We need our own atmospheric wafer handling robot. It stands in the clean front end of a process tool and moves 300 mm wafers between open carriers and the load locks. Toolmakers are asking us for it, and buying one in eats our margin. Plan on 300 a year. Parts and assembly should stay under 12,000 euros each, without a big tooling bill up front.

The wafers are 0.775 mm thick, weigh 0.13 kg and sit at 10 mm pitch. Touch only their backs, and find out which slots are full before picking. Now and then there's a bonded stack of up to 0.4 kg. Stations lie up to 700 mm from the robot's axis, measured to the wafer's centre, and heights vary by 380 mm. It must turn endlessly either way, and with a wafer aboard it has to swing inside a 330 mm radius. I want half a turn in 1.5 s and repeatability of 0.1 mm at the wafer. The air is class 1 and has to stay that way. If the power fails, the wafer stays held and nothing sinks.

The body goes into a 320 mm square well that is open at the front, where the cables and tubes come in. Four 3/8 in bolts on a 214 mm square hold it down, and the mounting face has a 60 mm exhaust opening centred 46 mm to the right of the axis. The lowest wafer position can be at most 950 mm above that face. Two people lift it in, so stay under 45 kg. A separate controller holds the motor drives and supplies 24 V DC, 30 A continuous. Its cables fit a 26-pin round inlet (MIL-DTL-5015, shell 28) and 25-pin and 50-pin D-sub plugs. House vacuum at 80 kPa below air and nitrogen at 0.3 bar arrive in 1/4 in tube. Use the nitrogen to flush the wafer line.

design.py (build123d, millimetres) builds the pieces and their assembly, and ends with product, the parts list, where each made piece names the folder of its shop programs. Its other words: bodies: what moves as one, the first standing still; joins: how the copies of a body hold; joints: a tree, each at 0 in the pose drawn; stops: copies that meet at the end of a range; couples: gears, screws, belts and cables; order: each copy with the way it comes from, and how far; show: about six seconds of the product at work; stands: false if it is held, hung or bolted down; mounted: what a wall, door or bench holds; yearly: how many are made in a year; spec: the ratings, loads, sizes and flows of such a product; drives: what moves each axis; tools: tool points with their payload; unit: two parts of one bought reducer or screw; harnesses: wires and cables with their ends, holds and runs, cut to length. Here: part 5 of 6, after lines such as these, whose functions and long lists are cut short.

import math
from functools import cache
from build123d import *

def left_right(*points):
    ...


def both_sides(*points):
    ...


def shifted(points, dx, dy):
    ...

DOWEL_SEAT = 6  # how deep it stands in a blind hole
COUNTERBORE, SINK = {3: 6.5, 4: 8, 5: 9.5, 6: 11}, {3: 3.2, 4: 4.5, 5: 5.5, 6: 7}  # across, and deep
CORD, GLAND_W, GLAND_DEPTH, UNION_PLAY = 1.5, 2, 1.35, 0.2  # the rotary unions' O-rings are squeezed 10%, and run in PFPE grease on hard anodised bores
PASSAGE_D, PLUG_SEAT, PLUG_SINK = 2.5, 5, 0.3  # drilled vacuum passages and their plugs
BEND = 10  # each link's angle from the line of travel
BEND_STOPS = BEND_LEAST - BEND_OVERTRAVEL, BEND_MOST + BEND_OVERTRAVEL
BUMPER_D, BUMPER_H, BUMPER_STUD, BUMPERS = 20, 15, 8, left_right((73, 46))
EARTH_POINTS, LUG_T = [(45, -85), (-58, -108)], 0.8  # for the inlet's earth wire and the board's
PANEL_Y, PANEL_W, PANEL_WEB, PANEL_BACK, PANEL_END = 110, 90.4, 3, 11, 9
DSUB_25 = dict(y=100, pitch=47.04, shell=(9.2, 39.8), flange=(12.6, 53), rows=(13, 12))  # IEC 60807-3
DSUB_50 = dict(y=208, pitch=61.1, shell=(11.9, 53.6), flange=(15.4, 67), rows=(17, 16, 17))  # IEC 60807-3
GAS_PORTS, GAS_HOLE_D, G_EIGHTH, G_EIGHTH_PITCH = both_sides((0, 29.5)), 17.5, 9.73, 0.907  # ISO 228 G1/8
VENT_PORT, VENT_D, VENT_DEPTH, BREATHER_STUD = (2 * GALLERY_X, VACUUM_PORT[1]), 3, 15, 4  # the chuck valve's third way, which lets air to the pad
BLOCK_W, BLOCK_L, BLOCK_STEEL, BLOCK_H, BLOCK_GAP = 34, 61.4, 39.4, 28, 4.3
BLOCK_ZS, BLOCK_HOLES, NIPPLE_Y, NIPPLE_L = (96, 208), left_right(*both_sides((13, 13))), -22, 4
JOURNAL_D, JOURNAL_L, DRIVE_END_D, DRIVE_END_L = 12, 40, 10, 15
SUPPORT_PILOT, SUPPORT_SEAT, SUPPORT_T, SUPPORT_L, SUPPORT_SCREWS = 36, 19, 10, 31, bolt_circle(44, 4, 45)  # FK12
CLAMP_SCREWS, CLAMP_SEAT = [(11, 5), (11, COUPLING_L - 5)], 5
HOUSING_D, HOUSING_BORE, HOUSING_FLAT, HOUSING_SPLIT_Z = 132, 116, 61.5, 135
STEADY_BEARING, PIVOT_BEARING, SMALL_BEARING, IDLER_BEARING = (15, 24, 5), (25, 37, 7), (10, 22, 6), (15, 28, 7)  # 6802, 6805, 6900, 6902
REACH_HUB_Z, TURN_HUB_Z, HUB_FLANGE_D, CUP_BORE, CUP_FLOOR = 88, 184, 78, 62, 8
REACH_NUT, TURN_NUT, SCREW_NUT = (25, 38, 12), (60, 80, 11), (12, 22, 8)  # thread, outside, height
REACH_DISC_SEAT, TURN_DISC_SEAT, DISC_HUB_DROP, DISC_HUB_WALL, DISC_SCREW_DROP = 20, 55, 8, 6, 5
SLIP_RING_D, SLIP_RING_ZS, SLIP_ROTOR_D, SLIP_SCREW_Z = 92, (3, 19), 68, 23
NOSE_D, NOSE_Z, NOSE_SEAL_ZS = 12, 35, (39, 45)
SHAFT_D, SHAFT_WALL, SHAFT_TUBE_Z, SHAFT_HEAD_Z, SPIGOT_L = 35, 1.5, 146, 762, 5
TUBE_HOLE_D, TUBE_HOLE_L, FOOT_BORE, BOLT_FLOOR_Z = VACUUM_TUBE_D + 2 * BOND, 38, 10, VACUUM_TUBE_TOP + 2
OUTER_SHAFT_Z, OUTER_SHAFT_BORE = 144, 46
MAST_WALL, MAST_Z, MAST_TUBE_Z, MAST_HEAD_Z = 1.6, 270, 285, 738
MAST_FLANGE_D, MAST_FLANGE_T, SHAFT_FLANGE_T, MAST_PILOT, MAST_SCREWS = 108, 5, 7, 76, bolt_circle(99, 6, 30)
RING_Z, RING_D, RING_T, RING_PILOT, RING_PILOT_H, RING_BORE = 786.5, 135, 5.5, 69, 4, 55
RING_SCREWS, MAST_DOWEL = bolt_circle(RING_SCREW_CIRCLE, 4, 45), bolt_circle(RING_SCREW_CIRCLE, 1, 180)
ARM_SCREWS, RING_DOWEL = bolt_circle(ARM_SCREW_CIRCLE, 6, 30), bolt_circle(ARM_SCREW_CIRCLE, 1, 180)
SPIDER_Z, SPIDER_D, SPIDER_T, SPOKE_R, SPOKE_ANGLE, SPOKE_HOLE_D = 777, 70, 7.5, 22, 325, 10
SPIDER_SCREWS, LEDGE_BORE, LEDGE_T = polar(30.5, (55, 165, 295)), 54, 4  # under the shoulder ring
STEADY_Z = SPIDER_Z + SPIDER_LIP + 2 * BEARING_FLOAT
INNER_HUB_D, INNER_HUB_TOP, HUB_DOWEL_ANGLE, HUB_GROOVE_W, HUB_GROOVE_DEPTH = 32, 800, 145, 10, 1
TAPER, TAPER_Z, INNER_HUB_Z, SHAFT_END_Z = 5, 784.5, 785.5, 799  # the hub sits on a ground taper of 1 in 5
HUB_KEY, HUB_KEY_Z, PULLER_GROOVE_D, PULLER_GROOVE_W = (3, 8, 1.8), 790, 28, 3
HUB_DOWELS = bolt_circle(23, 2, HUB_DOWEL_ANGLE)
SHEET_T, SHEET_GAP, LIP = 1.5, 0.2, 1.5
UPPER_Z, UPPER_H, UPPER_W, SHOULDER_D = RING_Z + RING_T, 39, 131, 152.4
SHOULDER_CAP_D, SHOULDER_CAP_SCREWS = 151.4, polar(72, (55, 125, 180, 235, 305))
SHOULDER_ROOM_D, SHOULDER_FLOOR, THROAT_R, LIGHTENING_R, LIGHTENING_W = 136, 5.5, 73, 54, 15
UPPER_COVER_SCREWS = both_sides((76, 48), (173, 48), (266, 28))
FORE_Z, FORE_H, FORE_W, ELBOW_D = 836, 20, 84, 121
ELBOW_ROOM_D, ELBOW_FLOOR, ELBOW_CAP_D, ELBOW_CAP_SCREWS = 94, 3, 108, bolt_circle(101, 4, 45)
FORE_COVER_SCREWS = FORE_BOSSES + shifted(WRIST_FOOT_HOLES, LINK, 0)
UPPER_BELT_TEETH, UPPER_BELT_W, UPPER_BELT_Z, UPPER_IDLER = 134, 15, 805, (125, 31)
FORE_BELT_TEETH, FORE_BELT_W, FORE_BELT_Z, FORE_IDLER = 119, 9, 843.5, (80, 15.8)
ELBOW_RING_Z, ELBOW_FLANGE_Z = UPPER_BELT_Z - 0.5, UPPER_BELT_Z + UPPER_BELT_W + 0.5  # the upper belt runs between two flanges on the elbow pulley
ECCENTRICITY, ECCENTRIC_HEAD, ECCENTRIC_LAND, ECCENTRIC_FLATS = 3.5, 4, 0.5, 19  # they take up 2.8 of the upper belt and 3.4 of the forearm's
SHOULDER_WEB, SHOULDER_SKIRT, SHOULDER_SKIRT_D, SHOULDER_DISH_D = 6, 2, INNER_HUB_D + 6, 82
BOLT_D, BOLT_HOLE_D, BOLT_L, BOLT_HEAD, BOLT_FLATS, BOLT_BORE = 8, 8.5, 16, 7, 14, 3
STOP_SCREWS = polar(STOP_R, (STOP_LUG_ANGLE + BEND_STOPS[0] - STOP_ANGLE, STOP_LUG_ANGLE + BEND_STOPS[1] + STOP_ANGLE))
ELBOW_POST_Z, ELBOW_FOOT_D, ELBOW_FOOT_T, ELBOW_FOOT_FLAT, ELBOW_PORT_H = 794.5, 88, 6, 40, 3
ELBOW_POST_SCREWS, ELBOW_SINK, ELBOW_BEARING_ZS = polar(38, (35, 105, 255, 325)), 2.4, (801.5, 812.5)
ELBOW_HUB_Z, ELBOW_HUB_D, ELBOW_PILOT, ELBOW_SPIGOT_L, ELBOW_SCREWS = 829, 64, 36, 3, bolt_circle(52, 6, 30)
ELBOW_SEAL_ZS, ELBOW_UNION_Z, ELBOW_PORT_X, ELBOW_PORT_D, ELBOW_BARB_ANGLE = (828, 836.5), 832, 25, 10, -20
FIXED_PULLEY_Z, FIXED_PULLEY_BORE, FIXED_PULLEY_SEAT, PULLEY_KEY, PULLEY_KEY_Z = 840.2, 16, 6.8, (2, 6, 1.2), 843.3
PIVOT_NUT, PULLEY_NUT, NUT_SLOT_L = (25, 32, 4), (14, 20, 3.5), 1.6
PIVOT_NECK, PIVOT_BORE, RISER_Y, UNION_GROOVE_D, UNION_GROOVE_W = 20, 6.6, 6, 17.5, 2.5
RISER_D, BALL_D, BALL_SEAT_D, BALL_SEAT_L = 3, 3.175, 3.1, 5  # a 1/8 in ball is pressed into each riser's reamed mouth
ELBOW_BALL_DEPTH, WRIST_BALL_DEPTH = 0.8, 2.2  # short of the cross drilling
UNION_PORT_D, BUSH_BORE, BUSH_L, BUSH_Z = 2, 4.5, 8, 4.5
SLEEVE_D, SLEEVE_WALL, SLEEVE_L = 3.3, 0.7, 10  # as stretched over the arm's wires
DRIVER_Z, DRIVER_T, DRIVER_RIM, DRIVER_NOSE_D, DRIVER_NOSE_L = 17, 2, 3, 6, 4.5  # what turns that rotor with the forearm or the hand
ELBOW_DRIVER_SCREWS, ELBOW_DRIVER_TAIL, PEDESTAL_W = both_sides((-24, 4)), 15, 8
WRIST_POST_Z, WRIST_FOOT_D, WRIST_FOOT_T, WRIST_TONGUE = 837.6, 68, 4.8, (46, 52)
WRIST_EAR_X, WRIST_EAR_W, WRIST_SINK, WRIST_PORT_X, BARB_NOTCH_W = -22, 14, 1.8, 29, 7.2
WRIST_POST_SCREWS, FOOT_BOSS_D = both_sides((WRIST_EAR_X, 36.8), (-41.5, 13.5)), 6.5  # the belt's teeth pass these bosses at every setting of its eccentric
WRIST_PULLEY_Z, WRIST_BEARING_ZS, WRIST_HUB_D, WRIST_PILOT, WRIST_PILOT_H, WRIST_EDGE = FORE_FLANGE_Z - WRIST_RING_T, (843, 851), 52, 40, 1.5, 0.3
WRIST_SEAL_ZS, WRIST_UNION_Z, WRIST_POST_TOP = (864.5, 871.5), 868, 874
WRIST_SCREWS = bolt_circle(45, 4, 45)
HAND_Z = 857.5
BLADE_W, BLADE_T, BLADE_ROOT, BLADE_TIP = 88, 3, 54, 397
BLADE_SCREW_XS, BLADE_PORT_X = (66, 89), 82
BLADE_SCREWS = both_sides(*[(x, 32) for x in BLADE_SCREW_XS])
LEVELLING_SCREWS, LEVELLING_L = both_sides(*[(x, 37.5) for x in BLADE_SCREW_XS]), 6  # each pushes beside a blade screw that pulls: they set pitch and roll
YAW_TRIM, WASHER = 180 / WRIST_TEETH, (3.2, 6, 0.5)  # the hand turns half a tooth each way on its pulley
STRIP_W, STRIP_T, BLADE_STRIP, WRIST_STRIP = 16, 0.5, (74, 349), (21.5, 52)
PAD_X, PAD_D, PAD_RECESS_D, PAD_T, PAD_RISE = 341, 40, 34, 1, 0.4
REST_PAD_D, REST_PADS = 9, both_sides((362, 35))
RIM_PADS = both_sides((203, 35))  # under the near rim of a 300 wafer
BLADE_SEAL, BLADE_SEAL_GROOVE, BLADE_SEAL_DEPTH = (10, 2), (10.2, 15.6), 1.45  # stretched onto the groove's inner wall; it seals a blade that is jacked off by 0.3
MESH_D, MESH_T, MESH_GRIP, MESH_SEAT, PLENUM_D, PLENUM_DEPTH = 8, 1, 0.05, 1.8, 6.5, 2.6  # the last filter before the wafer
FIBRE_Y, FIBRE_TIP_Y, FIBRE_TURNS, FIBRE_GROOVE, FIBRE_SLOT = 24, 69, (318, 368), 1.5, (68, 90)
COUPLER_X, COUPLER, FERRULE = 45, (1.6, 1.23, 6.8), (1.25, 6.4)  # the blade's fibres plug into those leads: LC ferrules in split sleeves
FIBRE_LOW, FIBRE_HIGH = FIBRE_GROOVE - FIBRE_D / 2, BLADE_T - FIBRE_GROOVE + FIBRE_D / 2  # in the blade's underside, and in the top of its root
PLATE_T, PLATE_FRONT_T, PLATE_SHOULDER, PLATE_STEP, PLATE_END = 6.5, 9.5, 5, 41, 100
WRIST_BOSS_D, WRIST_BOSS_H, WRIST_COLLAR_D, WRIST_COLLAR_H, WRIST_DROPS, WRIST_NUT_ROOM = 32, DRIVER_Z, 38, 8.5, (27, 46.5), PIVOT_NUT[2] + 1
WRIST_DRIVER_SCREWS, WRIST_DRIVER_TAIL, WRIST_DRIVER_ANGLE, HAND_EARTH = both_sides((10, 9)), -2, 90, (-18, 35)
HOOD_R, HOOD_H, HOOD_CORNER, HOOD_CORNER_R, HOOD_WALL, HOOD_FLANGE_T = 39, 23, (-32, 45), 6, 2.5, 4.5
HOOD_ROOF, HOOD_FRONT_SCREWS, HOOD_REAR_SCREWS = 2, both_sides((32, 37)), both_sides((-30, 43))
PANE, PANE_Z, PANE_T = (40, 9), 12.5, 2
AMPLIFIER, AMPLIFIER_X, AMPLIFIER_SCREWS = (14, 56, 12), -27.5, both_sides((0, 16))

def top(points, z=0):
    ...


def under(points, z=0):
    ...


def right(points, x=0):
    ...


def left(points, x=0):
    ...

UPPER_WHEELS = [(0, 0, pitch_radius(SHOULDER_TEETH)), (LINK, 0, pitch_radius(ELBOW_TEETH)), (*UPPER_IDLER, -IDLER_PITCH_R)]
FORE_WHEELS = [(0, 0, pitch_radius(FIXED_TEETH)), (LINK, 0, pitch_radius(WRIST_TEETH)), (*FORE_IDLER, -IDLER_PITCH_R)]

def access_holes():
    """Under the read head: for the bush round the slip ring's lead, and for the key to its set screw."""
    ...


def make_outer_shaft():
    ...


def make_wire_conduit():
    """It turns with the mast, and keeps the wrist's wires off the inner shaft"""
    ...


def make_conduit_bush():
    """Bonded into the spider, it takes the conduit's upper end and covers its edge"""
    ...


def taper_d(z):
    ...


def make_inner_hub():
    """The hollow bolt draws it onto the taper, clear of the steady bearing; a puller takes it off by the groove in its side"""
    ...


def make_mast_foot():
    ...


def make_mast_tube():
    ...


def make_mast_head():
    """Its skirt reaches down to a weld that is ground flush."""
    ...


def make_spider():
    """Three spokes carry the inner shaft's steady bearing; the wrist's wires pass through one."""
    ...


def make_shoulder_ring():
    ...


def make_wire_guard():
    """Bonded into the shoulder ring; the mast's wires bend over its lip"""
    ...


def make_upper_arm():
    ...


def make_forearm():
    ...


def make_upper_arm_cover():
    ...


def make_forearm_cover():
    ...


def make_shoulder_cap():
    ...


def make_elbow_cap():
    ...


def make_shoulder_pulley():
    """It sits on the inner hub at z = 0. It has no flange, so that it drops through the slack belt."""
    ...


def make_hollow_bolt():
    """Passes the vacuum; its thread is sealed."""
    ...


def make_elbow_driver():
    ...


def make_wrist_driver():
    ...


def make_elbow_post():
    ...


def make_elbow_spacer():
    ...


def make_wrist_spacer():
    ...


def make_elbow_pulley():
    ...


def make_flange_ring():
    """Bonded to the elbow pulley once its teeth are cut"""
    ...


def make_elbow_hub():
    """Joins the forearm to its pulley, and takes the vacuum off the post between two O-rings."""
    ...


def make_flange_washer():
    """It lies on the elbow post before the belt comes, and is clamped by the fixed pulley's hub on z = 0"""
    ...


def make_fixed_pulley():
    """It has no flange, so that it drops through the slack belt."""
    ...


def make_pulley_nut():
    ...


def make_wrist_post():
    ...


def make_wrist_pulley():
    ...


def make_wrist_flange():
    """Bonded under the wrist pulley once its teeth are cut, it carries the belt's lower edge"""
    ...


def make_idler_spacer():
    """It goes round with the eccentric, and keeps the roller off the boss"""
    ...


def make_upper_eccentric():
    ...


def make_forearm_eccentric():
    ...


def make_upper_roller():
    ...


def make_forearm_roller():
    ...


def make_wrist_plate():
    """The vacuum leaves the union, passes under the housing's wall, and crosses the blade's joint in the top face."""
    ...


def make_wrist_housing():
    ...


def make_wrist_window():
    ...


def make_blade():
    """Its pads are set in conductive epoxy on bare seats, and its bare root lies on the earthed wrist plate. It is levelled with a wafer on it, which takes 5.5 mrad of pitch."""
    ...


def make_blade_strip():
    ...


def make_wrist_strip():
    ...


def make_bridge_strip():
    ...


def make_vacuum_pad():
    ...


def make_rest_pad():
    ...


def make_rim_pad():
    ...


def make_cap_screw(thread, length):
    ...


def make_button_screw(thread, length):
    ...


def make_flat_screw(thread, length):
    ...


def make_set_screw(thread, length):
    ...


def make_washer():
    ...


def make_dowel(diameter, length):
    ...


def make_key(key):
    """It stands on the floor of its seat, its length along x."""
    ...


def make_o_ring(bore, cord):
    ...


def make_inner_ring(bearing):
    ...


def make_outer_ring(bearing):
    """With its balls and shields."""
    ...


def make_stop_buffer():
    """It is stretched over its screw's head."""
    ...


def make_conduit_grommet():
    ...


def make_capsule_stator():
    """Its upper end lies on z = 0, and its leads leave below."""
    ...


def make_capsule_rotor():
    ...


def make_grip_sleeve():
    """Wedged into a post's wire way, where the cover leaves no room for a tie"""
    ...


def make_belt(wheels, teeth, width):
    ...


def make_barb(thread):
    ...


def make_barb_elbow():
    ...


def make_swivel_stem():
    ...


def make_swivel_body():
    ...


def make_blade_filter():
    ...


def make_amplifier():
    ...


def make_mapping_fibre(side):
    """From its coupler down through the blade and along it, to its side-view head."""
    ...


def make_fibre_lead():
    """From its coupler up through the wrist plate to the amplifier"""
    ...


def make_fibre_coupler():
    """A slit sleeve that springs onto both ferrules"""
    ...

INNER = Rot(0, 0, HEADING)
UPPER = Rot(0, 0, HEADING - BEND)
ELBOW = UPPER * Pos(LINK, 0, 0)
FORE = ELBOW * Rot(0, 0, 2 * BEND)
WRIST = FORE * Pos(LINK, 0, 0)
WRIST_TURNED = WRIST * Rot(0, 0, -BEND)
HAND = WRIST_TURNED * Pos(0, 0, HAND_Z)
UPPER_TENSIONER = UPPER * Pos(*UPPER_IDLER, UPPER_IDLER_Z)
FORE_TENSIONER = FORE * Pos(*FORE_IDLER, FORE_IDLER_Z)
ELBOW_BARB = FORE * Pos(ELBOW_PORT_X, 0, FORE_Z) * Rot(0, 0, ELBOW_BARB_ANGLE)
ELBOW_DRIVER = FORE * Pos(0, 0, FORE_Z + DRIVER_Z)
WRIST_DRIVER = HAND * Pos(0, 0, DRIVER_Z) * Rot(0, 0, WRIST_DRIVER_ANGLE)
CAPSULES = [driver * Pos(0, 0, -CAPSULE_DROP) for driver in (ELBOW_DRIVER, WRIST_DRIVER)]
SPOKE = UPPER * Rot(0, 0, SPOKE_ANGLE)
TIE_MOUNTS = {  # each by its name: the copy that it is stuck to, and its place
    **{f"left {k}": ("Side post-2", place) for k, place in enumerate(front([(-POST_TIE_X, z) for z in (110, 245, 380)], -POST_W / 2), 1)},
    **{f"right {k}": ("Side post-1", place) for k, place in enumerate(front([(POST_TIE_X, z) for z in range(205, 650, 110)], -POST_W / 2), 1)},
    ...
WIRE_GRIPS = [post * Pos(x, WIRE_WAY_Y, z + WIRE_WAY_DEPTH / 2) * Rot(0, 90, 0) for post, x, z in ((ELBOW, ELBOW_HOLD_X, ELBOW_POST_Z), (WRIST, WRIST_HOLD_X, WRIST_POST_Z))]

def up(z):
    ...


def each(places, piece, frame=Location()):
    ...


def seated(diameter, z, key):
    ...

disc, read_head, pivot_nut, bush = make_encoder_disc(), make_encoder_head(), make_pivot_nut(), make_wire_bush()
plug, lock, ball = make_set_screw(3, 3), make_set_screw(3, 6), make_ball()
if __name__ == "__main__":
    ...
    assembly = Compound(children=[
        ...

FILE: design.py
        UPPER * up(OUTER_SHAFT_Z) * make_outer_shaft(),  # Outer shaft-1
        SPOKE * Pos(SPOKE_R, 0, OUTER_SHAFT_Z) * make_wire_conduit(),  # Wire conduit-1
        SPOKE * Pos(SPOKE_R, 0, OUTER_SHAFT_Z) * make_conduit_grommet(),  # Conduit grommet-1
        SPOKE * Pos(SPOKE_R, 0, SPIDER_Z) * make_conduit_bush(),  # Conduit bush-1
        UPPER * up(MAST_Z) * make_mast_foot(),  # Mast foot-1
        UPPER * up(MAST_TUBE_Z) * make_mast_tube(),  # Mast tube-1
        UPPER * up(MAST_HEAD_Z) * make_mast_head(),  # Mast head-1
        *each(top(MAST_SCREWS, MAST_Z + MAST_FLANGE_T), make_button_screw(4, 10), UPPER),  # Mast screw
        UPPER * up(SPIDER_Z) * make_spider(),  # Spider-1
        *each(top(SPIDER_SCREWS, SPIDER_Z + SPIDER_T), make_flat_screw(3, 12), UPPER),  # Spider screw
        up(STEADY_Z) * make_inner_ring(STEADY_BEARING),  # Steady bearing inner-1
        up(STEADY_Z) * make_outer_ring(STEADY_BEARING),  # Steady bearing outer-1
        INNER * seated(taper_d(HUB_KEY_Z), HUB_KEY_Z, HUB_KEY) * make_key(HUB_KEY),  # Hub key-1
        INNER * up(INNER_HUB_Z) * make_inner_hub(),  # Inner hub-1
        *each(top(HUB_DOWELS, INNER_HUB_TOP - DOWEL_SEAT), make_dowel(4, 10), INNER),  # Hub dowel
        UPPER * up(RING_Z) * make_shoulder_ring(),  # Shoulder ring-1
        *each(top(RING_SCREWS, UPPER_Z - SINK[3]), make_cap_screw(3, 10), UPPER),  # Ring screw with thread lock
        *each(top(RING_DOWEL, RING_Z), make_dowel(3, 10), UPPER),  # Ring dowel
        *each(top(MAST_DOWEL, RING_Z - DOWEL_SEAT), make_dowel(3, 10), UPPER),  # Mast dowel
        up(RING_Z) * make_wire_guard(),  # Wire guard-1

        UPPER * up(UPPER_Z) * make_upper_arm(),  # Upper arm-1
        *each(top(ARM_SCREWS, UPPER_Z + SHOULDER_FLOOR), make_cap_screw(3, 10), UPPER),  # Arm screw
        *each(top(STOP_SCREWS, UPPER_Z + SHOULDER_FLOOR), make_cap_screw(4, 5), UPPER),  # Stop screw
        *each(top(STOP_SCREWS, UPPER_Z + SHOULDER_FLOOR), make_stop_buffer(), UPPER),  # Stop buffer
        INNER * up(INNER_HUB_TOP) * make_shoulder_pulley(),  # Shoulder pulley-1
        INNER * up(INNER_HUB_TOP + SHOULDER_WEB) * make_hollow_bolt(),  # Hollow bolt-1
        INNER * up(INNER_HUB_TOP + SHOULDER_WEB + BOLT_HEAD) * make_swivel_stem(),  # Swivel stem-1
        UPPER * up(INNER_HUB_TOP + SHOULDER_WEB + BOLT_HEAD) * make_swivel_body(),  # Swivel body-1
        UPPER * up(UPPER_BELT_Z) * make_belt(UPPER_WHEELS, UPPER_BELT_TEETH, UPPER_BELT_W),  # Upper belt-1
        UPPER_TENSIONER * make_upper_eccentric(),  # Upper eccentric-1
        *each(map(up, (0, IDLER_BEARING[2])), make_inner_ring(IDLER_BEARING), UPPER_TENSIONER),  # Upper idler inner
        *each(map(up, (0, IDLER_BEARING[2])), make_outer_ring(IDLER_BEARING), UPPER_TENSIONER),  # Upper idler outer
        UPPER_TENSIONER * make_upper_roller(),  # Upper roller-1
        *each([UPPER_TENSIONER * up(2 * IDLER_BEARING[2]), FORE_TENSIONER * up(IDLER_BEARING[2])], make_idler_spacer()),  # Idler spacer
        *each(under([(ECCENTRICITY, 0)], -ECCENTRIC_HEAD), make_flat_screw(3, 20), UPPER_TENSIONER),  # Upper idler screw
        UPPER * up(UPPER_Z) * make_upper_arm_cover(),  # Upper arm cover-1
        *each(under(UPPER_COVER_SCREWS, UPPER_Z), make_flat_screw(2, 6), UPPER),  # Upper cover screw
        UPPER * up(UPPER_Z + UPPER_H) * make_shoulder_cap(),  # Shoulder cap-1
        *each(top(SHOULDER_CAP_SCREWS, UPPER_Z + UPPER_H + SHEET_T), make_flat_screw(2, 6), UPPER),  # Shoulder cap screw
        ELBOW * up(ELBOW_POST_Z) * make_elbow_post(),  # Elbow post-1
        *each(under(ELBOW_POST_SCREWS, ELBOW_POST_Z + ELBOW_SINK), make_button_screw(4, 10), ELBOW),  # Elbow post screw
        ELBOW * Pos(0, RISER_Y, ELBOW_POST_Z + ELBOW_BALL_DEPTH) * ball,  # Elbow post plug-1
        *each(left([(RISER_Y, ELBOW_POST_Z + ELBOW_PORT_H)], -ELBOW_FOOT_FLAT), make_barb(4), ELBOW),  # Elbow post barb
        ELBOW * up(ELBOW_POST_Z + BUSH_Z) * bush,  # Wire bush-1
        *each(map(up, ELBOW_SEAL_ZS), make_o_ring(17.5, CORD), ELBOW),  # Elbow O-ring
        *each(map(up, ELBOW_BEARING_ZS), make_inner_ring(PIVOT_BEARING), ELBOW),  # Elbow bearing inner
        *each(map(up, ELBOW_BEARING_ZS), make_outer_ring(PIVOT_BEARING), ELBOW),  # Elbow bearing outer
        ELBOW * up(ELBOW_BEARING_ZS[0] + PIVOT_BEARING[2]) * make_elbow_spacer(),  # Elbow spacer-1
        ELBOW * up(ELBOW_BEARING_ZS[1] + PIVOT_BEARING[2]) * pivot_nut,  # Pivot nut-1
        FORE * up(ELBOW_BEARING_ZS[0]) * make_elbow_pulley(),  # Elbow pulley-1
        FORE * up(ELBOW_RING_Z) * make_flange_ring(),  # Flange ring-1
        FORE * up(ELBOW_HUB_Z) * make_elbow_hub(),  # Elbow hub-1
        *each(right([(0, ELBOW_UNION_Z)], ELBOW_HUB_D / 2 - PLUG_SINK), plug, FORE),  # Elbow hub plug
        ELBOW_BARB * make_barb_elbow(),  # Elbow hub barb-1
        ELBOW * up(FIXED_PULLEY_Z) * make_flange_washer(),  # Flange washer-1
        ELBOW * Rot(0, 0, 180) * up(FIXED_PULLEY_Z) * make_fixed_pulley(),  # Fixed pulley-1
        ELBOW * Rot(0, 0, 180) * seated(FIXED_PULLEY_BORE, PULLEY_KEY_Z, PULLEY_KEY) * make_key(PULLEY_KEY),  # Pulley key-1
        ELBOW * up(FIXED_PULLEY_Z + FIXED_PULLEY_SEAT) * make_pulley_nut(),  # Pulley nut-1
        FORE * up(FORE_Z) * make_forearm(),  # Forearm-1
        *each(top(ELBOW_SCREWS, FORE_Z + ELBOW_FLOOR), make_button_screw(4, 16), FORE),  # Forearm screw
        FORE * up(FORE_BELT_Z) * make_belt(FORE_WHEELS, FORE_BELT_TEETH, FORE_BELT_W),  # Forearm belt-1
        FORE_TENSIONER * make_forearm_eccentric(),  # Forearm eccentric-1
        FORE_TENSIONER * make_inner_ring(IDLER_BEARING),  # Forearm idler inner-1
        FORE_TENSIONER * make_outer_ring(IDLER_BEARING),  # Forearm idler outer-1
        FORE_TENSIONER * make_forearm_roller(),  # Forearm roller-1
        *each(under([(ECCENTRICITY, 0)], -ECCENTRIC_HEAD), make_flat_screw(3, 12), FORE_TENSIONER),  # Forearm idler screw
        FORE * up(FORE_Z) * make_forearm_cover(),  # Forearm cover-1
        *each(under(FORE_COVER_SCREWS, FORE_Z), make_flat_screw(2, 6), FORE),  # Forearm cover screw
        FORE * up(FORE_Z + FORE_H) * make_elbow_cap(),  # Elbow cap-1
        *each(top(ELBOW_CAP_SCREWS, FORE_Z + FORE_H + SHEET_T), make_flat_screw(2, 6), FORE),  # Elbow cap screw
        WRIST * up(WRIST_POST_Z) * make_wrist_post(),  # Wrist post-1
        *each(under(WRIST_POST_SCREWS, WRIST_POST_Z + WRIST_SINK), make_button_screw(3, 8), WRIST),  # Wrist post screw
        WRIST * Pos(0, RISER_Y, WRIST_POST_TOP - WRIST_BALL_DEPTH) * ball,  # Wrist post plug-1
        WRIST * left([(RISER_Y, WRIST_POST_Z + WRIST_FOOT_T / 2)], -WRIST_PORT_X)[0] * Rot(0, 0, 30) * make_barb(3),  # Wrist post barb-1
        WRIST * up(WRIST_POST_Z + BUSH_Z) * bush,  # Wire bush-2
        up(HOUSING_SPLIT_Z) * access_holes()[0] * up(-BUSH_L) * bush,  # Wire bush-3
        *each(CAPSULES, make_capsule_stator()),  # Arm slip ring stator
        *each(CAPSULES, make_capsule_rotor()),  # Arm slip ring rotor
        ELBOW_DRIVER * make_elbow_driver(),  # Elbow driver-1
        WRIST_DRIVER * make_wrist_driver(),  # Wrist driver-1
        *each(top(ELBOW_DRIVER_SCREWS, DRIVER_T), make_flat_screw(2, 5), ELBOW_DRIVER),  # Driver screw
        *each(top(WRIST_DRIVER_SCREWS, DRIVER_T), make_flat_screw(2, 5), WRIST_DRIVER),  # Driver screw
        *each([grip * up(-SLEEVE_L / 2) for grip in WIRE_GRIPS], make_grip_sleeve()),  # Grip sleeve
        *each(map(up, WRIST_SEAL_ZS), make_o_ring(17.5, CORD), WRIST),  # Wrist O-ring
        *each(map(up, WRIST_BEARING_ZS), make_inner_ring(PIVOT_BEARING), WRIST),  # Wrist bearing inner
        *each(map(up, WRIST_BEARING_ZS), make_outer_ring(PIVOT_BEARING), WRIST),  # Wrist bearing outer
        WRIST * up(WRIST_BEARING_ZS[0] + PIVOT_BEARING[2]) * make_wrist_spacer(),  # Wrist spacer-1
        WRIST * up(WRIST_BEARING_ZS[1] + PIVOT_BEARING[2]) * pivot_nut,  # Pivot nut-2
        WRIST_TURNED * up(WRIST_PULLEY_Z) * make_wrist_pulley(),  # Wrist pulley-1
        WRIST_TURNED * up(WRIST_PULLEY_Z) * make_wrist_flange(),  # Wrist flange-1

        HAND * make_wrist_plate(),  # Wrist plate-1
        *each(top(WRIST_SCREWS, PLATE_T), make_washer(), HAND),  # Wrist plate washer
        *each(top(WRIST_SCREWS, PLATE_T + WASHER[2]), make_cap_screw(3, 12), HAND),  # Wrist plate screw
        *each(left([(0, WRIST_UNION_Z - HAND_Z)], PLUG_SINK - WRIST_BOSS_D / 2), plug, HAND),  # Wrist plate plug
        HAND * make_wrist_strip(),  # Wrist strip-1
        HAND * up(PLATE_FRONT_T - STRIP_T) * make_bridge_strip(),  # Bridge strip-1
        HAND * make_blade(),  # Blade-1
        HAND * make_blade_strip(),  # Blade strip-1
        HAND * Pos(PAD_X, 0, BLADE_T + PAD_RISE - PAD_T) * make_vacuum_pad(),  # Vacuum pad-1
        *each(top(REST_PADS, PAD_RISE), make_rest_pad(), HAND),  # Rest pad
        *each(top(RIM_PADS, BLADE_T + PAD_RISE - PAD_T), make_rim_pad(), HAND),  # Rim pad
        HAND * Pos(BLADE_PORT_X, 0, BLADE_T + BLADE_SEAL_DEPTH / 2) * make_o_ring(*BLADE_SEAL),  # Blade O-ring-1
        HAND * Pos(BLADE_PORT_X, 0, BLADE_T + MESH_SEAT) * make_blade_filter(),  # Blade filter-1
        *each(top([HAND_EARTH], PLATE_T + LUG_T), make_button_screw(3, 6), HAND),  # Hand earth screw
        *each(under(BLADE_SCREWS), make_flat_screw(3, 8), HAND),  # Blade screw
        *each(top(LEVELLING_SCREWS, BLADE_T + LEVELLING_L), make_set_screw(3, LEVELLING_L), HAND),  # Levelling screw
        HAND * make_mapping_fibre(1),  # Sending fibre-1
        HAND * make_mapping_fibre(-1),  # Receiving fibre-1
        *each(top(both_sides((0, FIBRE_Y))), make_fibre_lead(), HAND),  # Fibre lead
        *each(right(left_right((FIBRE_Y, FIBRE_HIGH)), COUPLER_X), make_fibre_coupler(), HAND),  # Fibre coupler
        HAND * Pos(AMPLIFIER_X, 0, PLATE_T) * make_amplifier(),  # Fibre amplifier-1
        *each(top(shifted(AMPLIFIER_SCREWS, AMPLIFIER_X, 0), PLATE_T + AMPLIFIER[2]), make_button_screw(3, 16), HAND),  # Amplifier screw
        HAND * make_wrist_housing(),  # Wrist housing-1
        *each(left([(0, PANE_Z)], HOOD_CORNER[0] - HOOD_CORNER_R), make_wrist_window(), HAND),  # Wrist window
        *each(top(HOOD_FRONT_SCREWS, PLATE_T + HOOD_FLANGE_T), make_flat_screw(3, 10), HAND),  # Wrist housing front screw
        *each(top(HOOD_REAR_SCREWS, HOOD_H), make_flat_screw(3, 20), HAND),  # Wrist housing rear screw
    ])


# ---- The product
def copies(name, count, first=1):
    return [f"{name}-{k}" for k in range(first, first + count)]


def one(*names):
    return [f"{name}-1" for name in names]


def tie_mount(name):
    return f"Tie mount-{list(TIE_MOUNTS).index(name) + 1}"


def tie_mounts(host):
    return [tie_mount(name) for name, (on, _) in TIE_MOUNTS.items() if on == host]


def thread(male, diameter, pitch, z0, z1, at=(0, 0)):
    return {"male": male, "d": diameter, "pitch": pitch, "from": [*at, z0], "to": [*at, z1]}


def made(material, finish, *names, **more):
    return {name: {"folder": name.lower().replace(" ", "_"), "material": material, "finish": finish, **more} for name in names}


def standard(size, *names, **more):
    return {name: {"bought": size, "finish": "stainless steel", **more} for name in names}


def bought(sold_as, material, finish, grams, *threads, **more):
    return {"bought": sold_as, "material": material, "finish": finish, "grams": grams, **({"threads": list(threads)} if threads else {}), **more}


def point(frame, x=0, y=0, z=0):
    return [round(value, 4) for value in (frame * Pos(x, y, z)).position]


def way(frame, x=0, y=0, z=0):
    return [round(value, 5) for value in (frame * Pos(x, y, z)).position - frame.position]


def put(what, side=None, travel=30, **more):
    return {"put": [what] if isinstance(what, str) else what, **({"from": side, "travel": travel} if side else {}), **more}


def group(name, first, *steps):
    return {"group": name, "steps": [put(first), *steps]}


def rings(name, copy=1):
    return [f"{name} inner-{copy}", f"{name} outer-{copy}"]


def capsule(copy):
    return [f"Arm slip ring stator-{copy}", f"Arm slip ring rotor-{copy}"]


ABOVE, BELOW, FRONT, BACK, LEFT, RIGHT = [0, 0, 1], [0, 0, -1], [0, -1, 0], [0, 1, 0], [-1, 0, 0], [1, 0, 0]
BILLET, SECTION, SHEET, FREE_CUTTING, WELDABLE = "aluminium 6061-T6", "aluminium 6063-T6", "aluminium 5052-H32", "stainless steel 303", "stainless steel 304"
BLACK, GREY, CLEAR = "#262428 anodised aluminium", "#5c5c60 anodised aluminium", "aluminium"
RAIL = "profile rail and carriage 15, standard, 640 long, 11.4 kN"
BALL_SCREW = "ball screw and nut 16 x 10, thread 520 long, 10.8 kN"
SUPPORT = "fixed screw support FK12, flange 54, pilot 36"
SERVO = "brushless servo motor 60 flange, 24 V 200 W, 0.64 N m, 3000 rpm, with multi-turn absolute encoder (BiSS-C) and spring brake 1.3 N m"
TORQUE_MOTOR = "frameless torque motor wound for 24 V 5 A, 115 x 25, bore 72, 4.3 N m"
ENCODER = "absolute optical encoder kit 5 V, glass disc 94 x 64, 23 bits, BiSS-C, with read head"  # it gives phase and place at power-up, without a move
SLIP_RING = "through-bore slip ring with ball bearings, bore 55, 6 circuits 24 V 2 A"
CAPSULE = "capsule slip ring 6.5 x 13.6, 6 circuits 24 V 1 A, gold on gold, with leads"
SPINDLE_BEARING = "angular contact bearing 7005, 25 x 47 x 12, 15 deg, P4"
THIN_BEARING = "angular contact bearing 71812, 60 x 78 x 10, 25 deg, P4"
DRAG_CHAIN = "drag chain 15 x 30 inside, R 38, travel 452, with end brackets"
POWER_INLET = "MIL-DTL-5015 box receptacle 28-12P, 26 pins 13 A"
CONTROL_PLUG, SIGNAL_PLUG = "D-sub plug, 25 pins, straight for boards", "D-sub plug, 50 pins, straight for boards"
VACUUM_SWITCH = "digital vacuum switch 24 V, 0 to -101 kPa, M5 port"
FAN = "axial fan 60 x 60 x 15 with brushless motor, 24 V 1.7 W, 28 m3/h, ball bearings"
FIBRE = "optical fibre 1.3, multi-core for bends to R4, PVC jacket, ferrule 1.25"
SWIVEL = "rotary air fitting M5 with ball bearing, for hose 4 x 2.5"
REACH_RANGE = [angle - BEND for angle in BEND_STOPS]
PICK, FOLD = 10, 105  # the lift that takes a wafer up, and the angle through which the arm folds
ELBOW_NUT_Z, WRIST_NUT_Z = (zs[1] + PIVOT_BEARING[2] - post for zs, post in ((ELBOW_BEARING_ZS, ELBOW_POST_Z), (WRIST_BEARING_ZS, WRIST_POST_Z)))
PULLEY_NUT_Z = FIXED_PULLEY_Z + FIXED_PULLEY_SEAT - ELBOW_POST_Z

MADE = {
    **made(BILLET, BLACK, "Base plate", "Bottom plate", "Top flange", "Upper arm", "Forearm", "Wrist housing"),
    **made(SHEET, BLACK, "Front cover", "Rear cover", "Limit flag"),
    **made(BILLET, GREY, "Wrist plate", "Blade"),
    **made(SECTION, CLEAR, "Spine", "Side post"),

    **made(BILLET, CLEAR, "Head plate", "Panel", "Inlet plate", "Manifold", "Motor bracket", "Nut block", "Carriage cheek", "Lower deck", "Upper deck", "Chain bracket", "Chain anchor",
           "Lower housing", "Upper housing", "Reach rotor hub", "Turn rotor hub", "Reach disc hub", "Turn disc hub", "Foot union", "Spider",
           "Shoulder pulley", "Elbow pulley", "Elbow hub", "Fixed pulley", "Wrist pulley"),
    **made(SHEET, CLEAR, "Upper arm cover", "Forearm cover", "Shoulder cap", "Elbow cap", "Blade strip", "Wrist strip"),
    **made(SHEET, GREY, "Bridge strip"),
    **made(WELDABLE, "polished stainless steel", "Mast foot", "Mast tube", "Mast head"),
    **made(WELDABLE, "stainless steel", "Inner shaft tube", "Vacuum tube", "Wire conduit"),
    **made(WELDABLE, "stainless steel", "Inner shaft foot", threads=[thread(True, REACH_NUT[0], 1.5, REACH_HUB_Z - REACH_NUT[2] - NOSE_Z, REACH_HUB_Z + 1 - NOSE_Z)]),
    **made(WELDABLE, "stainless steel", "Inner shaft head", threads=[thread(False, BOLT_D, 1, SHAFT_END_Z - SHAFT_HEAD_Z, BOLT_FLOOR_Z + 2 - SHAFT_HEAD_Z)]),
    **made(FREE_CUTTING, "stainless steel", "Inner hub", "Shoulder ring", "Upper eccentric", "Forearm eccentric", "Shaft spacer", "Mast spacer", "Elbow spacer", "Wrist spacer", "Idler spacer"),
    **made(FREE_CUTTING, "stainless steel", "Outer shaft", threads=[thread(True, TURN_NUT[0], 2, TURN_HUB_Z - TURN_NUT[2] - OUTER_SHAFT_Z, TURN_HUB_Z + 3 - OUTER_SHAFT_Z)]),
    **made("stainless steel 17-4PH", "stainless steel", "Hollow bolt", threads=[thread(True, BOLT_D, 1, -BOLT_L, -2)]),
    **made(FREE_CUTTING, "stainless steel", "Elbow post", threads=[thread(True, PIVOT_NUT[0], 1, ELBOW_NUT_Z + PIVOT_NUT[2], ELBOW_NUT_Z - 1), thread(True, PULLEY_NUT[0], 1, PULLEY_NUT_Z + PULLEY_NUT[2], PULLEY_NUT_Z)]),
    **made(FREE_CUTTING, "stainless steel", "Wrist post", threads=[thread(True, PIVOT_NUT[0], 1, WRIST_NUT_Z + PIVOT_NUT[2], WRIST_NUT_Z - 1)]),
    **made(FREE_CUTTING, "stainless steel", "Pivot nut", threads=[thread(False, PIVOT_NUT[0], 1, 0, PIVOT_NUT[2])]),
    **made(FREE_CUTTING, "stainless steel", "Pulley nut", threads=[thread(False, PULLEY_NUT[0], 1, 0, PULLEY_NUT[2])]),
    **made("UHMW-PE", "white plastic", "Mast seal"),
    **made("PEEK", "#d9d2c2 plastic", "Wire guard", "Wire bush"),
    **made("PEEK", "black plastic", "Conduit bush", "Elbow driver", "Wrist driver"),
    **made("acetal (POM)", "black plastic", "Cable comb"),
    **made("PEEK ESD", "black plastic", "Vacuum pad", "Rest pad", "Rim pad"),
    **made("acrylic", "#17171a plastic", "Wrist window"),
    **made("FR4", "green", "Interface board"),
    **made(BILLET, CLEAR, "Flange ring", "Flange washer", "Upper roller", "Forearm roller"),
    **made(WELDABLE, "stainless steel", "Wrist flange"),
}

STANDARD = {  # the screws of the carriage, the arm and the hand are set with removable thread lock
    **standard("ISO4762 M6x20", "Base screw", "Spine screw"),
    **standard("ISO4762 M5x16", "Post screw", "Lift motor screw", "Lower deck screw"),
    **standard("ISO4762 M5x20", "Bracket screw", "Nut flange screw", "Upper deck screw"),
    **standard("ISO4762 M4x5", "Stop screw"),
    **standard("ISO4762 M4x12", "Flange screw"),
    **standard("ISO4762 M4x16", "Panel screw", "Block screw"),
    **standard("ISO4762 M4x20", "Rail screw", "Support screw", "Housing screw"),
    **standard("ISO4762 M4x25", "Slip ring screw"),
    **standard("ISO4762 M4x90", "Tie screw"),
    **standard("ISO4762 M3x8", "Inlet plate screw", "Manifold screw", "Sensor screw", "Flag screw"),
    **standard("ISO4762 M3x10", "Ring screw with thread lock", "Arm screw"),
    **standard("ISO4762 M3x12", "Board screw", "Union screw", "Wrist plate screw", "Coupling screw", "Inlet screw"),
    **standard("ISO4032 M3", "Inlet nut"),
    **standard("ISO7380 M4x10", "Cover screw", "Earth screw", "Elbow post screw", "Mast screw"),
    **standard("ISO10642 M3x6", "Chain screw"),
    **standard("ISO10642 M4x10", "Anchor screw"),
    **standard("ISO7380 M4x16", "Forearm screw"),
    **standard("ISO7380 M3x6", "Hand earth screw"),
    **standard("ISO7380 M3x8", "Wrist post screw"),
    **standard("ISO7380 M3x10", "Read head screw"),
    **standard("ISO10642 M3x12", "Forearm idler screw", "Spider screw"),
    **standard("ISO7380 M3x16", "Valve screw", "Amplifier screw"),
    **standard("ISO7380 M3x20", "Fan screw"),
    **standard("ISO10642 M2x5", "Driver screw"),
    **standard("ISO10642 M2x6", "Upper cover screw", "Shoulder cap screw", "Forearm cover screw", "Elbow cap screw"),
    **standard("ISO10642 M3x8", "Blade screw", "Comb screw"),
    **standard("ISO10642 M3x10", "Wrist housing front screw", "Chain bracket screw"),
    **standard("ISO10642 M3x20", "Wrist housing rear screw", "Upper idler screw"),
    **standard("ISO4026 M3x6", "Reach hub set screw", "Turn hub set screw", "Slip ring set screw", "Levelling screw"),
    **standard("ISO4026 M3x3", "Elbow hub plug", "Wrist plate plug"),
    **standard(f"BALL {BALL_D}", "Elbow post plug", "Wrist post plug"),
    **standard("ISO2338 4x10", "Hub dowel", "Spine dowel"),
    **standard("ISO2338 3x10", "Ring dowel", "Mast dowel"),
    **standard("BEARING 6900", "Top bearing inner", "Top bearing outer"),
    **standard("BEARING 6902", "Upper idler inner", "Upper idler outer", "Forearm idler inner", "Forearm idler outer"),
    **standard("BEARING 6802", "Steady bearing inner", "Steady bearing outer"),
    **standard("BEARING 6805", "Elbow bearing inner", "Elbow bearing outer", "Wrist bearing inner", "Wrist bearing outer"),
    **standard("ORING 9.5x1.5", "Foot O-ring", material="rubber FKM", finish="black rubber"),
    **standard("ORING 17.5x1.5", "Elbow O-ring", "Wrist O-ring", material="rubber FKM", finish="black rubber"),
    **standard("ORING 10x2", "Blade O-ring", material="rubber FKM", finish="black rubber"),
    **standard("ORING 4x1.5", "Valve O-ring", material="rubber FKM", finish="black rubber"),
    **standard("LED 5", "Status lamp", finish="#24402c plastic"),
}

BOUGHT = {
    **{f"{end} bumper": bought("polyurethane bumper 20 x 15, 95 Shore A, stud M6", "rubber", "black rubber", 12, thread(True, 6, 1, 0, -BUMPER_STUD)) for end in ("Lower", "Upper")},
    "Stop buffer": bought("polyurethane buffer ring 16 x 6.7 x 4.5, 95 Shore A", "rubber PU", "black rubber", 0.9),
    "Fan frame": bought(FAN, "PBT-GF30", "black plastic", 24.4),
    "Fan rotor": bought(FAN, "PBT-GF30, on a steel ring magnet", "black plastic", 16.8),
    "Power inlet": bought(POWER_INLET, "aluminium", "nickel", 42),
    "Power insert": bought(POWER_INLET, "bakelite", "#2a2118 plastic", 26),
    "Power pins": bought(POWER_INLET, "brass", "gold", 16),
    "Control plug": bought(CONTROL_PLUG, "steel", "nickel", 9, *[thread(False, 3, 0.5, 0, -5, hole) for hole in both_sides((0, DSUB_25["pitch"] / 2))]),
    "Control insert": bought(CONTROL_PLUG, "PBT-GF30", "#3a2a18 plastic", 3),
    "Signal plug": bought(SIGNAL_PLUG, "steel", "nickel", 15, *[thread(False, 3, 0.5, 0, -5, hole) for hole in both_sides((0, DSUB_50["pitch"] / 2))]),
    "Signal insert": bought(SIGNAL_PLUG, "PBT-GF30", "#3a2a18 plastic", 6),
    "Jack screw": bought("D-sub jack screw, M3 stud, 4-40 UNC socket", "brass", "nickel", 0.8, thread(True, 3, 0.5, 0, -5.5)),
    "Board spacer": bought("aluminium spacer 6 x 3.2 x 5", "aluminium", "aluminium", 0.3),
    "Gas fitting": bought("compression fitting, 1/4 in tube to G1/8", "stainless steel 316", "stainless steel", 14, thread(True, G_EIGHTH, G_EIGHTH_PITCH, 0, -7)),
    "Vacuum switch": bought(VACUUM_SWITCH, "PBT-GF30", "#dcd8c0 plastic", 35, thread(True, 5, 0.8, -PANEL_WEB, -PANEL_WEB - 5)),
    "Switch display": bought(VACUUM_SWITCH, "glass", "#3c403a plastic", 1),
    "Chuck solenoid valve": bought("3/2 solenoid valve for manifolds, normally open, orifice 2, 24 V 1.5 W, vacuum to 3 bar", "PPS-GF40", "grey plastic", 30),
    "Purge solenoid valve": bought("2/2 solenoid valve for manifolds, normally shut, orifice 0.5, 24 V 1.5 W, vacuum to 3 bar", "PPS-GF40", "grey plastic", 30),
    "Breather": bought("sintered breather M5, 8 across flats", "stainless steel 316", "stainless steel", 2.8, thread(True, 5, 0.8, 0, -BREATHER_STUD)),
    "Blade filter": bought("sintered mesh filter disc 8 x 1, 5 micron", "stainless steel 316", "stainless steel", 0.25),
    "Vacuum filter": bought("in-line vacuum filter 5 micron, G1/8 to hose 4 x 2.5", "PC", "white plastic", 12, thread(True, G_EIGHTH, G_EIGHTH_PITCH, 0, -7)),
    "Guide rail": bought(RAIL, "bearing steel", "ground steel", 928),
    "Guide block": bought(RAIL, "bearing steel", "ground steel", 180, *[{"male": False, "d": 4, "pitch": 0.7, "from": [x, -BLOCK_H, z], "to": [x, 5 - BLOCK_H, z]} for x, z in BLOCK_HOLES],
                          thread(False, 4, 0.7, BLOCK_L / 2, BLOCK_L / 2 - 5, (0, NIPPLE_Y))),
    "Grease nipple": bought("grease nipple M4, straight, for miniature guides", "brass", "nickel", 1, thread(True, 4, 0.7, 0, -NIPPLE_L)),
    "Angled grease nipple": bought("grease nipple M4, 90 degrees, for miniature guides", "brass", "nickel", 1.9, thread(True, 4, 0.7, 0, -NIPPLE_L)),
    "Lift motor case": bought(SERVO, "aluminium and steel", "black paint", 1100),
    "Lift motor shaft": bought(SERVO, "steel C45", "steel", 200),
    "Coupling": bought("bellows coupling 4.5 N m, 32 x 40, bores 14 and 10", "aluminium hubs, stainless steel bellows", "aluminium", 58,
                       *[{"male": False, "d": 3, "pitch": 0.5, "from": [x, 0.5, z], "to": [x, 10, z]} for x, z in CLAMP_SCREWS]),
    "Screw support": bought(SUPPORT, "steel C45", "blackened steel", 130),
    "Screw support inner": bought(SUPPORT, "bearing steel", "ground steel", 25),
    "Ball screw": bought(BALL_SCREW, "bearing steel", "bright steel", 811, thread(True, JOURNAL_D, 1, -JOURNAL_L, 3 - SUPPORT_L)),
    "Ball nut": bought(BALL_SCREW, "bearing steel", "grey steel", 241),
    "Screw lock nut": bought("precision lock nut M12 x 1, 22 x 8, radial screws", "alloy steel 42CrMo4", "blackened steel", 15, thread(False, SCREW_NUT[0], 1, 0, SCREW_NUT[2])),
    "Screw circlip": bought("shaft circlip DIN 471 10 x 1, groove 9.6 x 1.1", "spring steel", "blackened steel", 0.43),
    "Reach lock nut": bought("precision lock nut M25 x 1.5, 38 x 12, radial screws", "alloy steel 42CrMo4", "blackened steel", 57, thread(False, REACH_NUT[0], 1.5, 0, REACH_NUT[2])),
    "Turn lock nut": bought("lock nut DIN981 KM12, M60 x 2, 80 x 11", "steel C45", "blackened steel", 170, thread(False, TURN_NUT[0], 2, 0, TURN_NUT[2])),
    "Drag chain": bought(DRAG_CHAIN, "PA6-GF30", "black plastic", 131),
    "Drag chain end": bought(DRAG_CHAIN, "PA6-GF30", "black plastic", 10),
    "Tie mount": bought("self-adhesive cable tie mount 9.5 x 19", "PA6", "white plastic", 0.4),
    "Grip sleeve": bought("silicone cable sleeve, bore 1.5, wall 0.75, 10 long", "silicone rubber", "black rubber", 0.07),
    "Conduit grommet": bought("nylon shoulder bush, bore 3, for a hole of 4, flange 6 x 1", "PA6", "white plastic", 0.04),
    "Limit sensor": bought("slotted optical sensor 24 V, slot 5", "PBT-GF30", "black plastic", 3),
    **{f"{axis} motor stator": bought(TORQUE_MOTOR, "laminated silicon steel", "steel", 548.6) for axis in ("Turn", "Reach")},
    **{f"{axis} motor windings": bought(TORQUE_MOTOR, "copper, potted", "copper", 370) for axis in ("Turn", "Reach")},
    **{f"{axis} motor rotor": bought(TORQUE_MOTOR, "steel ring with neodymium magnets", "nickel", 367) for axis in ("Turn", "Reach")},
    **{f"{axis} encoder disc": bought(ENCODER, "glass", "clear", 14) for axis in ("Turn", "Reach")},
    **{f"{axis} encoder head": bought(ENCODER, "PBT-GF30", "black plastic", 15) for axis in ("Turn", "Reach")},
    "Reach key": bought("parallel key DIN6885 A 4 x 4 x 10, steel C45", "steel C45", "bright steel", 1.15),
    "Turn key": bought("parallel key DIN6885 A 4 x 4 x 20, steel C45", "steel C45", "bright steel", 2.4),
    "Hub key": bought("parallel key DIN6885 A 3 x 3 x 8, steel C45", "steel C45", "bright steel", 0.5),
    "Pulley key": bought("parallel key DIN6885 A 2 x 2 x 6, steel C45", "steel C45", "bright steel", 0.2),
    "Shaft bearing inner": bought(SPINDLE_BEARING, "bearing steel 100Cr6", "ground steel", 30),
    "Shaft bearing outer": bought(SPINDLE_BEARING, "bearing steel 100Cr6", "ground steel", 48),
    "Mast bearing inner": bought(THIN_BEARING, "bearing steel 100Cr6", "ground steel", 38),
    "Mast bearing outer": bought(THIN_BEARING, "bearing steel 100Cr6", "ground steel", 62),
    "Slip ring stator": bought(SLIP_RING, "aluminium", "black paint", 130),
    "Slip ring rotor": bought(SLIP_RING, "aluminium", "aluminium", 70, {"male": False, "d": 3, "pitch": 0.5, "from": [SLIP_ROTOR_D / 2, 0, SLIP_SCREW_Z], "to": [TURN_DISC_SEAT / 2, 0, SLIP_SCREW_Z]}),
    "Arm slip ring stator": bought(CAPSULE, "PBT-GF30", "black plastic", 0.6),
    "Arm slip ring rotor": bought(CAPSULE, "PBT-GF30", "black plastic", 0.4),
    "Foot barb": bought("hose barb M5 for hose 4 x 2.5", "stainless steel 303", "stainless steel", 1.8, thread(True, 5, 0.8, 0, -5)),
    "Elbow post barb": bought("hose barb M4 for hose 4 x 2.5", "stainless steel 303", "stainless steel", 1.1, thread(True, 4, 0.7, 0, -4)),
    "Wrist post barb": bought("hose barb M3 for hose 4 x 2.5", "stainless steel 303", "stainless steel", 0.6, thread(True, 3, 0.5, 0, -3)),
    "Elbow hub barb": bought("hose barb elbow M3 for hose 4 x 2.5", "stainless steel 303", "stainless steel", 2, thread(True, 3, 0.5, 0, -3)),
    "Swivel stem": bought(SWIVEL, "brass", "nickel", 3, thread(True, 5, 0.8, 0, -3.5)),
    "Swivel body": bought(SWIVEL, "brass", "nickel", 8),
    "Upper belt": bought("timing belt round-tooth 5 mm, 15 wide, endless, 670 long, 134 teeth, antistatic", "rubber", "black rubber", 34, flexible=True),
    "Forearm belt": bought("timing belt round-tooth 5 mm, 9 wide, endless, 595 long, 119 teeth, antistatic", "rubber", "black rubber", 18, flexible=True),
    "Fibre amplifier": bought("fibre-optic sensor amplifier 24 V 1 W, with socket", "PC", "black plastic", 16),
    **{f"{role} fibre": bought(f"through-beam {FIBRE}, with flat side-view head, {role.lower()} side", "PVC", "black plastic", 1.3, flexible=True) for role in ("Sending", "Receiving")},
    "Fibre lead": bought(f"{FIBRE}, free end cut to length", "PVC", "black plastic", 0.15, flexible=True),
    "Fibre coupler": bought("split mating sleeve for LC ferrules 1.25, 1.6 x 6.8", "phosphor bronze", "bronze", 0.05),
    "Wrist plate washer": bought("small washer ISO7092 M3, 3.2 x 6 x 0.5", "stainless steel 304", "stainless steel", 0.08),
}

BODIES = {
    "frame": one("Base plate"),
    "screw": one("Ball screw", "Screw support inner", "Screw lock nut", "Coupling", "Lift motor shaft", "Top bearing inner", "Screw circlip") + copies("Coupling screw", 2),
    "carriage": [
        *one("Lower deck", "Upper deck", "Ball nut", "Nut block", "Limit flag", "Lower housing", "Upper housing", "Reach motor stator", "Reach motor windings",
             "Turn motor stator", "Turn motor windings", "Reach encoder head", "Turn encoder head", "Slip ring stator", "Foot union", "Foot barb"),
        *copies("Guide block", 4), *copies("Angled grease nipple", 4), "Grease nipple-1", *copies("Carriage cheek", 2), *copies("Block screw", 16), *copies("Nut flange screw", 6), *copies("Lower deck screw", 4),
        *copies("Upper deck screw", 8), *copies("Flag screw", 2), *copies("Tie screw", 4), *copies("Housing screw", 6), *copies("Shaft bearing outer", 2),
        *copies("Mast bearing outer", 2), *copies("Read head screw", 4), "Slip ring screw-1", *copies("Union screw", 3), "Chain anchor-2", *copies("Anchor screw", 2, 3),
        "Cable comb-2", *copies("Comb screw", 2, 3), "Drag chain end-1", *copies("Chain screw", 2, 3), *tie_mounts("Carriage cheek-1"), "Wire bush-3"],
    "inner shaft": [
        *one("Inner shaft foot", "Inner shaft tube", "Inner shaft head", "Vacuum tube", "Reach motor rotor", "Reach rotor hub", "Reach key", "Reach lock nut", "Reach disc hub",
             "Reach hub set screw", "Reach encoder disc", "Steady bearing inner", "Hub key", "Inner hub", "Shoulder pulley", "Hollow bolt", "Swivel stem", "Shaft spacer"),
        *copies("Shaft bearing inner", 2), *copies("Foot O-ring", 2), *copies("Hub dowel", 2)],
    "upper arm": [
        *one("Outer shaft", "Mast foot", "Mast tube", "Mast head", "Turn motor rotor", "Turn rotor hub", "Turn key", "Turn lock nut", "Turn disc hub", "Turn hub set screw",
             "Turn encoder disc", "Slip ring rotor", "Slip ring set screw", "Spider", "Steady bearing outer", "Shoulder ring", "Ring dowel", "Upper arm", "Swivel body", "Upper belt",
             "Upper eccentric", "Idler spacer", "Upper idler screw", "Upper arm cover", "Shoulder cap", "Elbow post", "Elbow post plug", "Elbow post barb", "Pivot nut", "Fixed pulley", "Pulley key", "Pulley nut",
             "Mast spacer", "Mast dowel", "Elbow spacer", "Wire guard", "Wire conduit", "Conduit bush", "Conduit grommet", "Grip sleeve", "Wire bush", "Flange washer", "Arm slip ring stator"),
        *copies("Spider screw", 3), *copies("Stop screw", 2), *copies("Stop buffer", 2), *tie_mounts("Upper arm-1"),
        *copies("Mast bearing inner", 2), *copies("Mast screw", 6), *copies("Ring screw with thread lock", 4), *copies("Arm screw", 6), *copies("Upper idler inner", 2), *copies("Upper cover screw", 6),
        *copies("Shoulder cap screw", 5), *copies("Elbow post screw", 4), *copies("Elbow O-ring", 2), *copies("Elbow bearing inner", 2)],
    "forearm": [
        *one("Forearm", "Elbow pulley", "Elbow hub", "Elbow hub plug", "Elbow hub barb", "Forearm belt", "Forearm eccentric", "Forearm idler inner", "Forearm idler screw",
             "Forearm cover", "Elbow cap", "Wrist post", "Wrist post plug", "Wrist post barb", "Wrist spacer"), "Pivot nut-2", "Idler spacer-2", "Grip sleeve-2", *tie_mounts("Forearm-1"), "Wire bush-2",
        *one("Flange ring", "Elbow driver", "Arm slip ring rotor"), "Arm slip ring stator-2", *copies("Driver screw", 2),
        *copies("Elbow bearing outer", 2), *copies("Forearm screw", 6), *copies("Forearm cover screw", 6), *copies("Elbow cap screw", 4), *copies("Wrist post screw", 4),
        *copies("Wrist O-ring", 2), *copies("Wrist bearing inner", 2)],
    "hand": [
        *one("Wrist plate", "Wrist pulley", "Wrist plate plug", "Wrist strip", "Bridge strip", "Blade", "Blade strip", "Vacuum pad", "Blade O-ring", "Sending fibre", "Receiving fibre", "Fibre amplifier", "Wrist housing", "Wrist window"),
        *one("Blade filter", "Hand earth screw", "Wrist driver", "Wrist flange"), "Arm slip ring rotor-2", *copies("Driver screw", 2, 3), *copies("Rim pad", 2),
        *copies("Wrist bearing outer", 2), *copies("Wrist plate screw", 4), *copies("Wrist plate washer", 4), *copies("Rest pad", 2), *copies("Blade screw", 4),
        *copies("Levelling screw", 4), *copies("Fibre lead", 2), *copies("Fibre coupler", 2),
        *copies("Amplifier screw", 2), *copies("Wrist housing front screw", 2), *copies("Wrist housing rear screw", 2)],
    "upper idler": one("Upper roller") + copies("Upper idler outer", 2),
    "forearm idler": one("Forearm roller", "Forearm idler outer"),
    "fan": one("Fan rotor"),
}
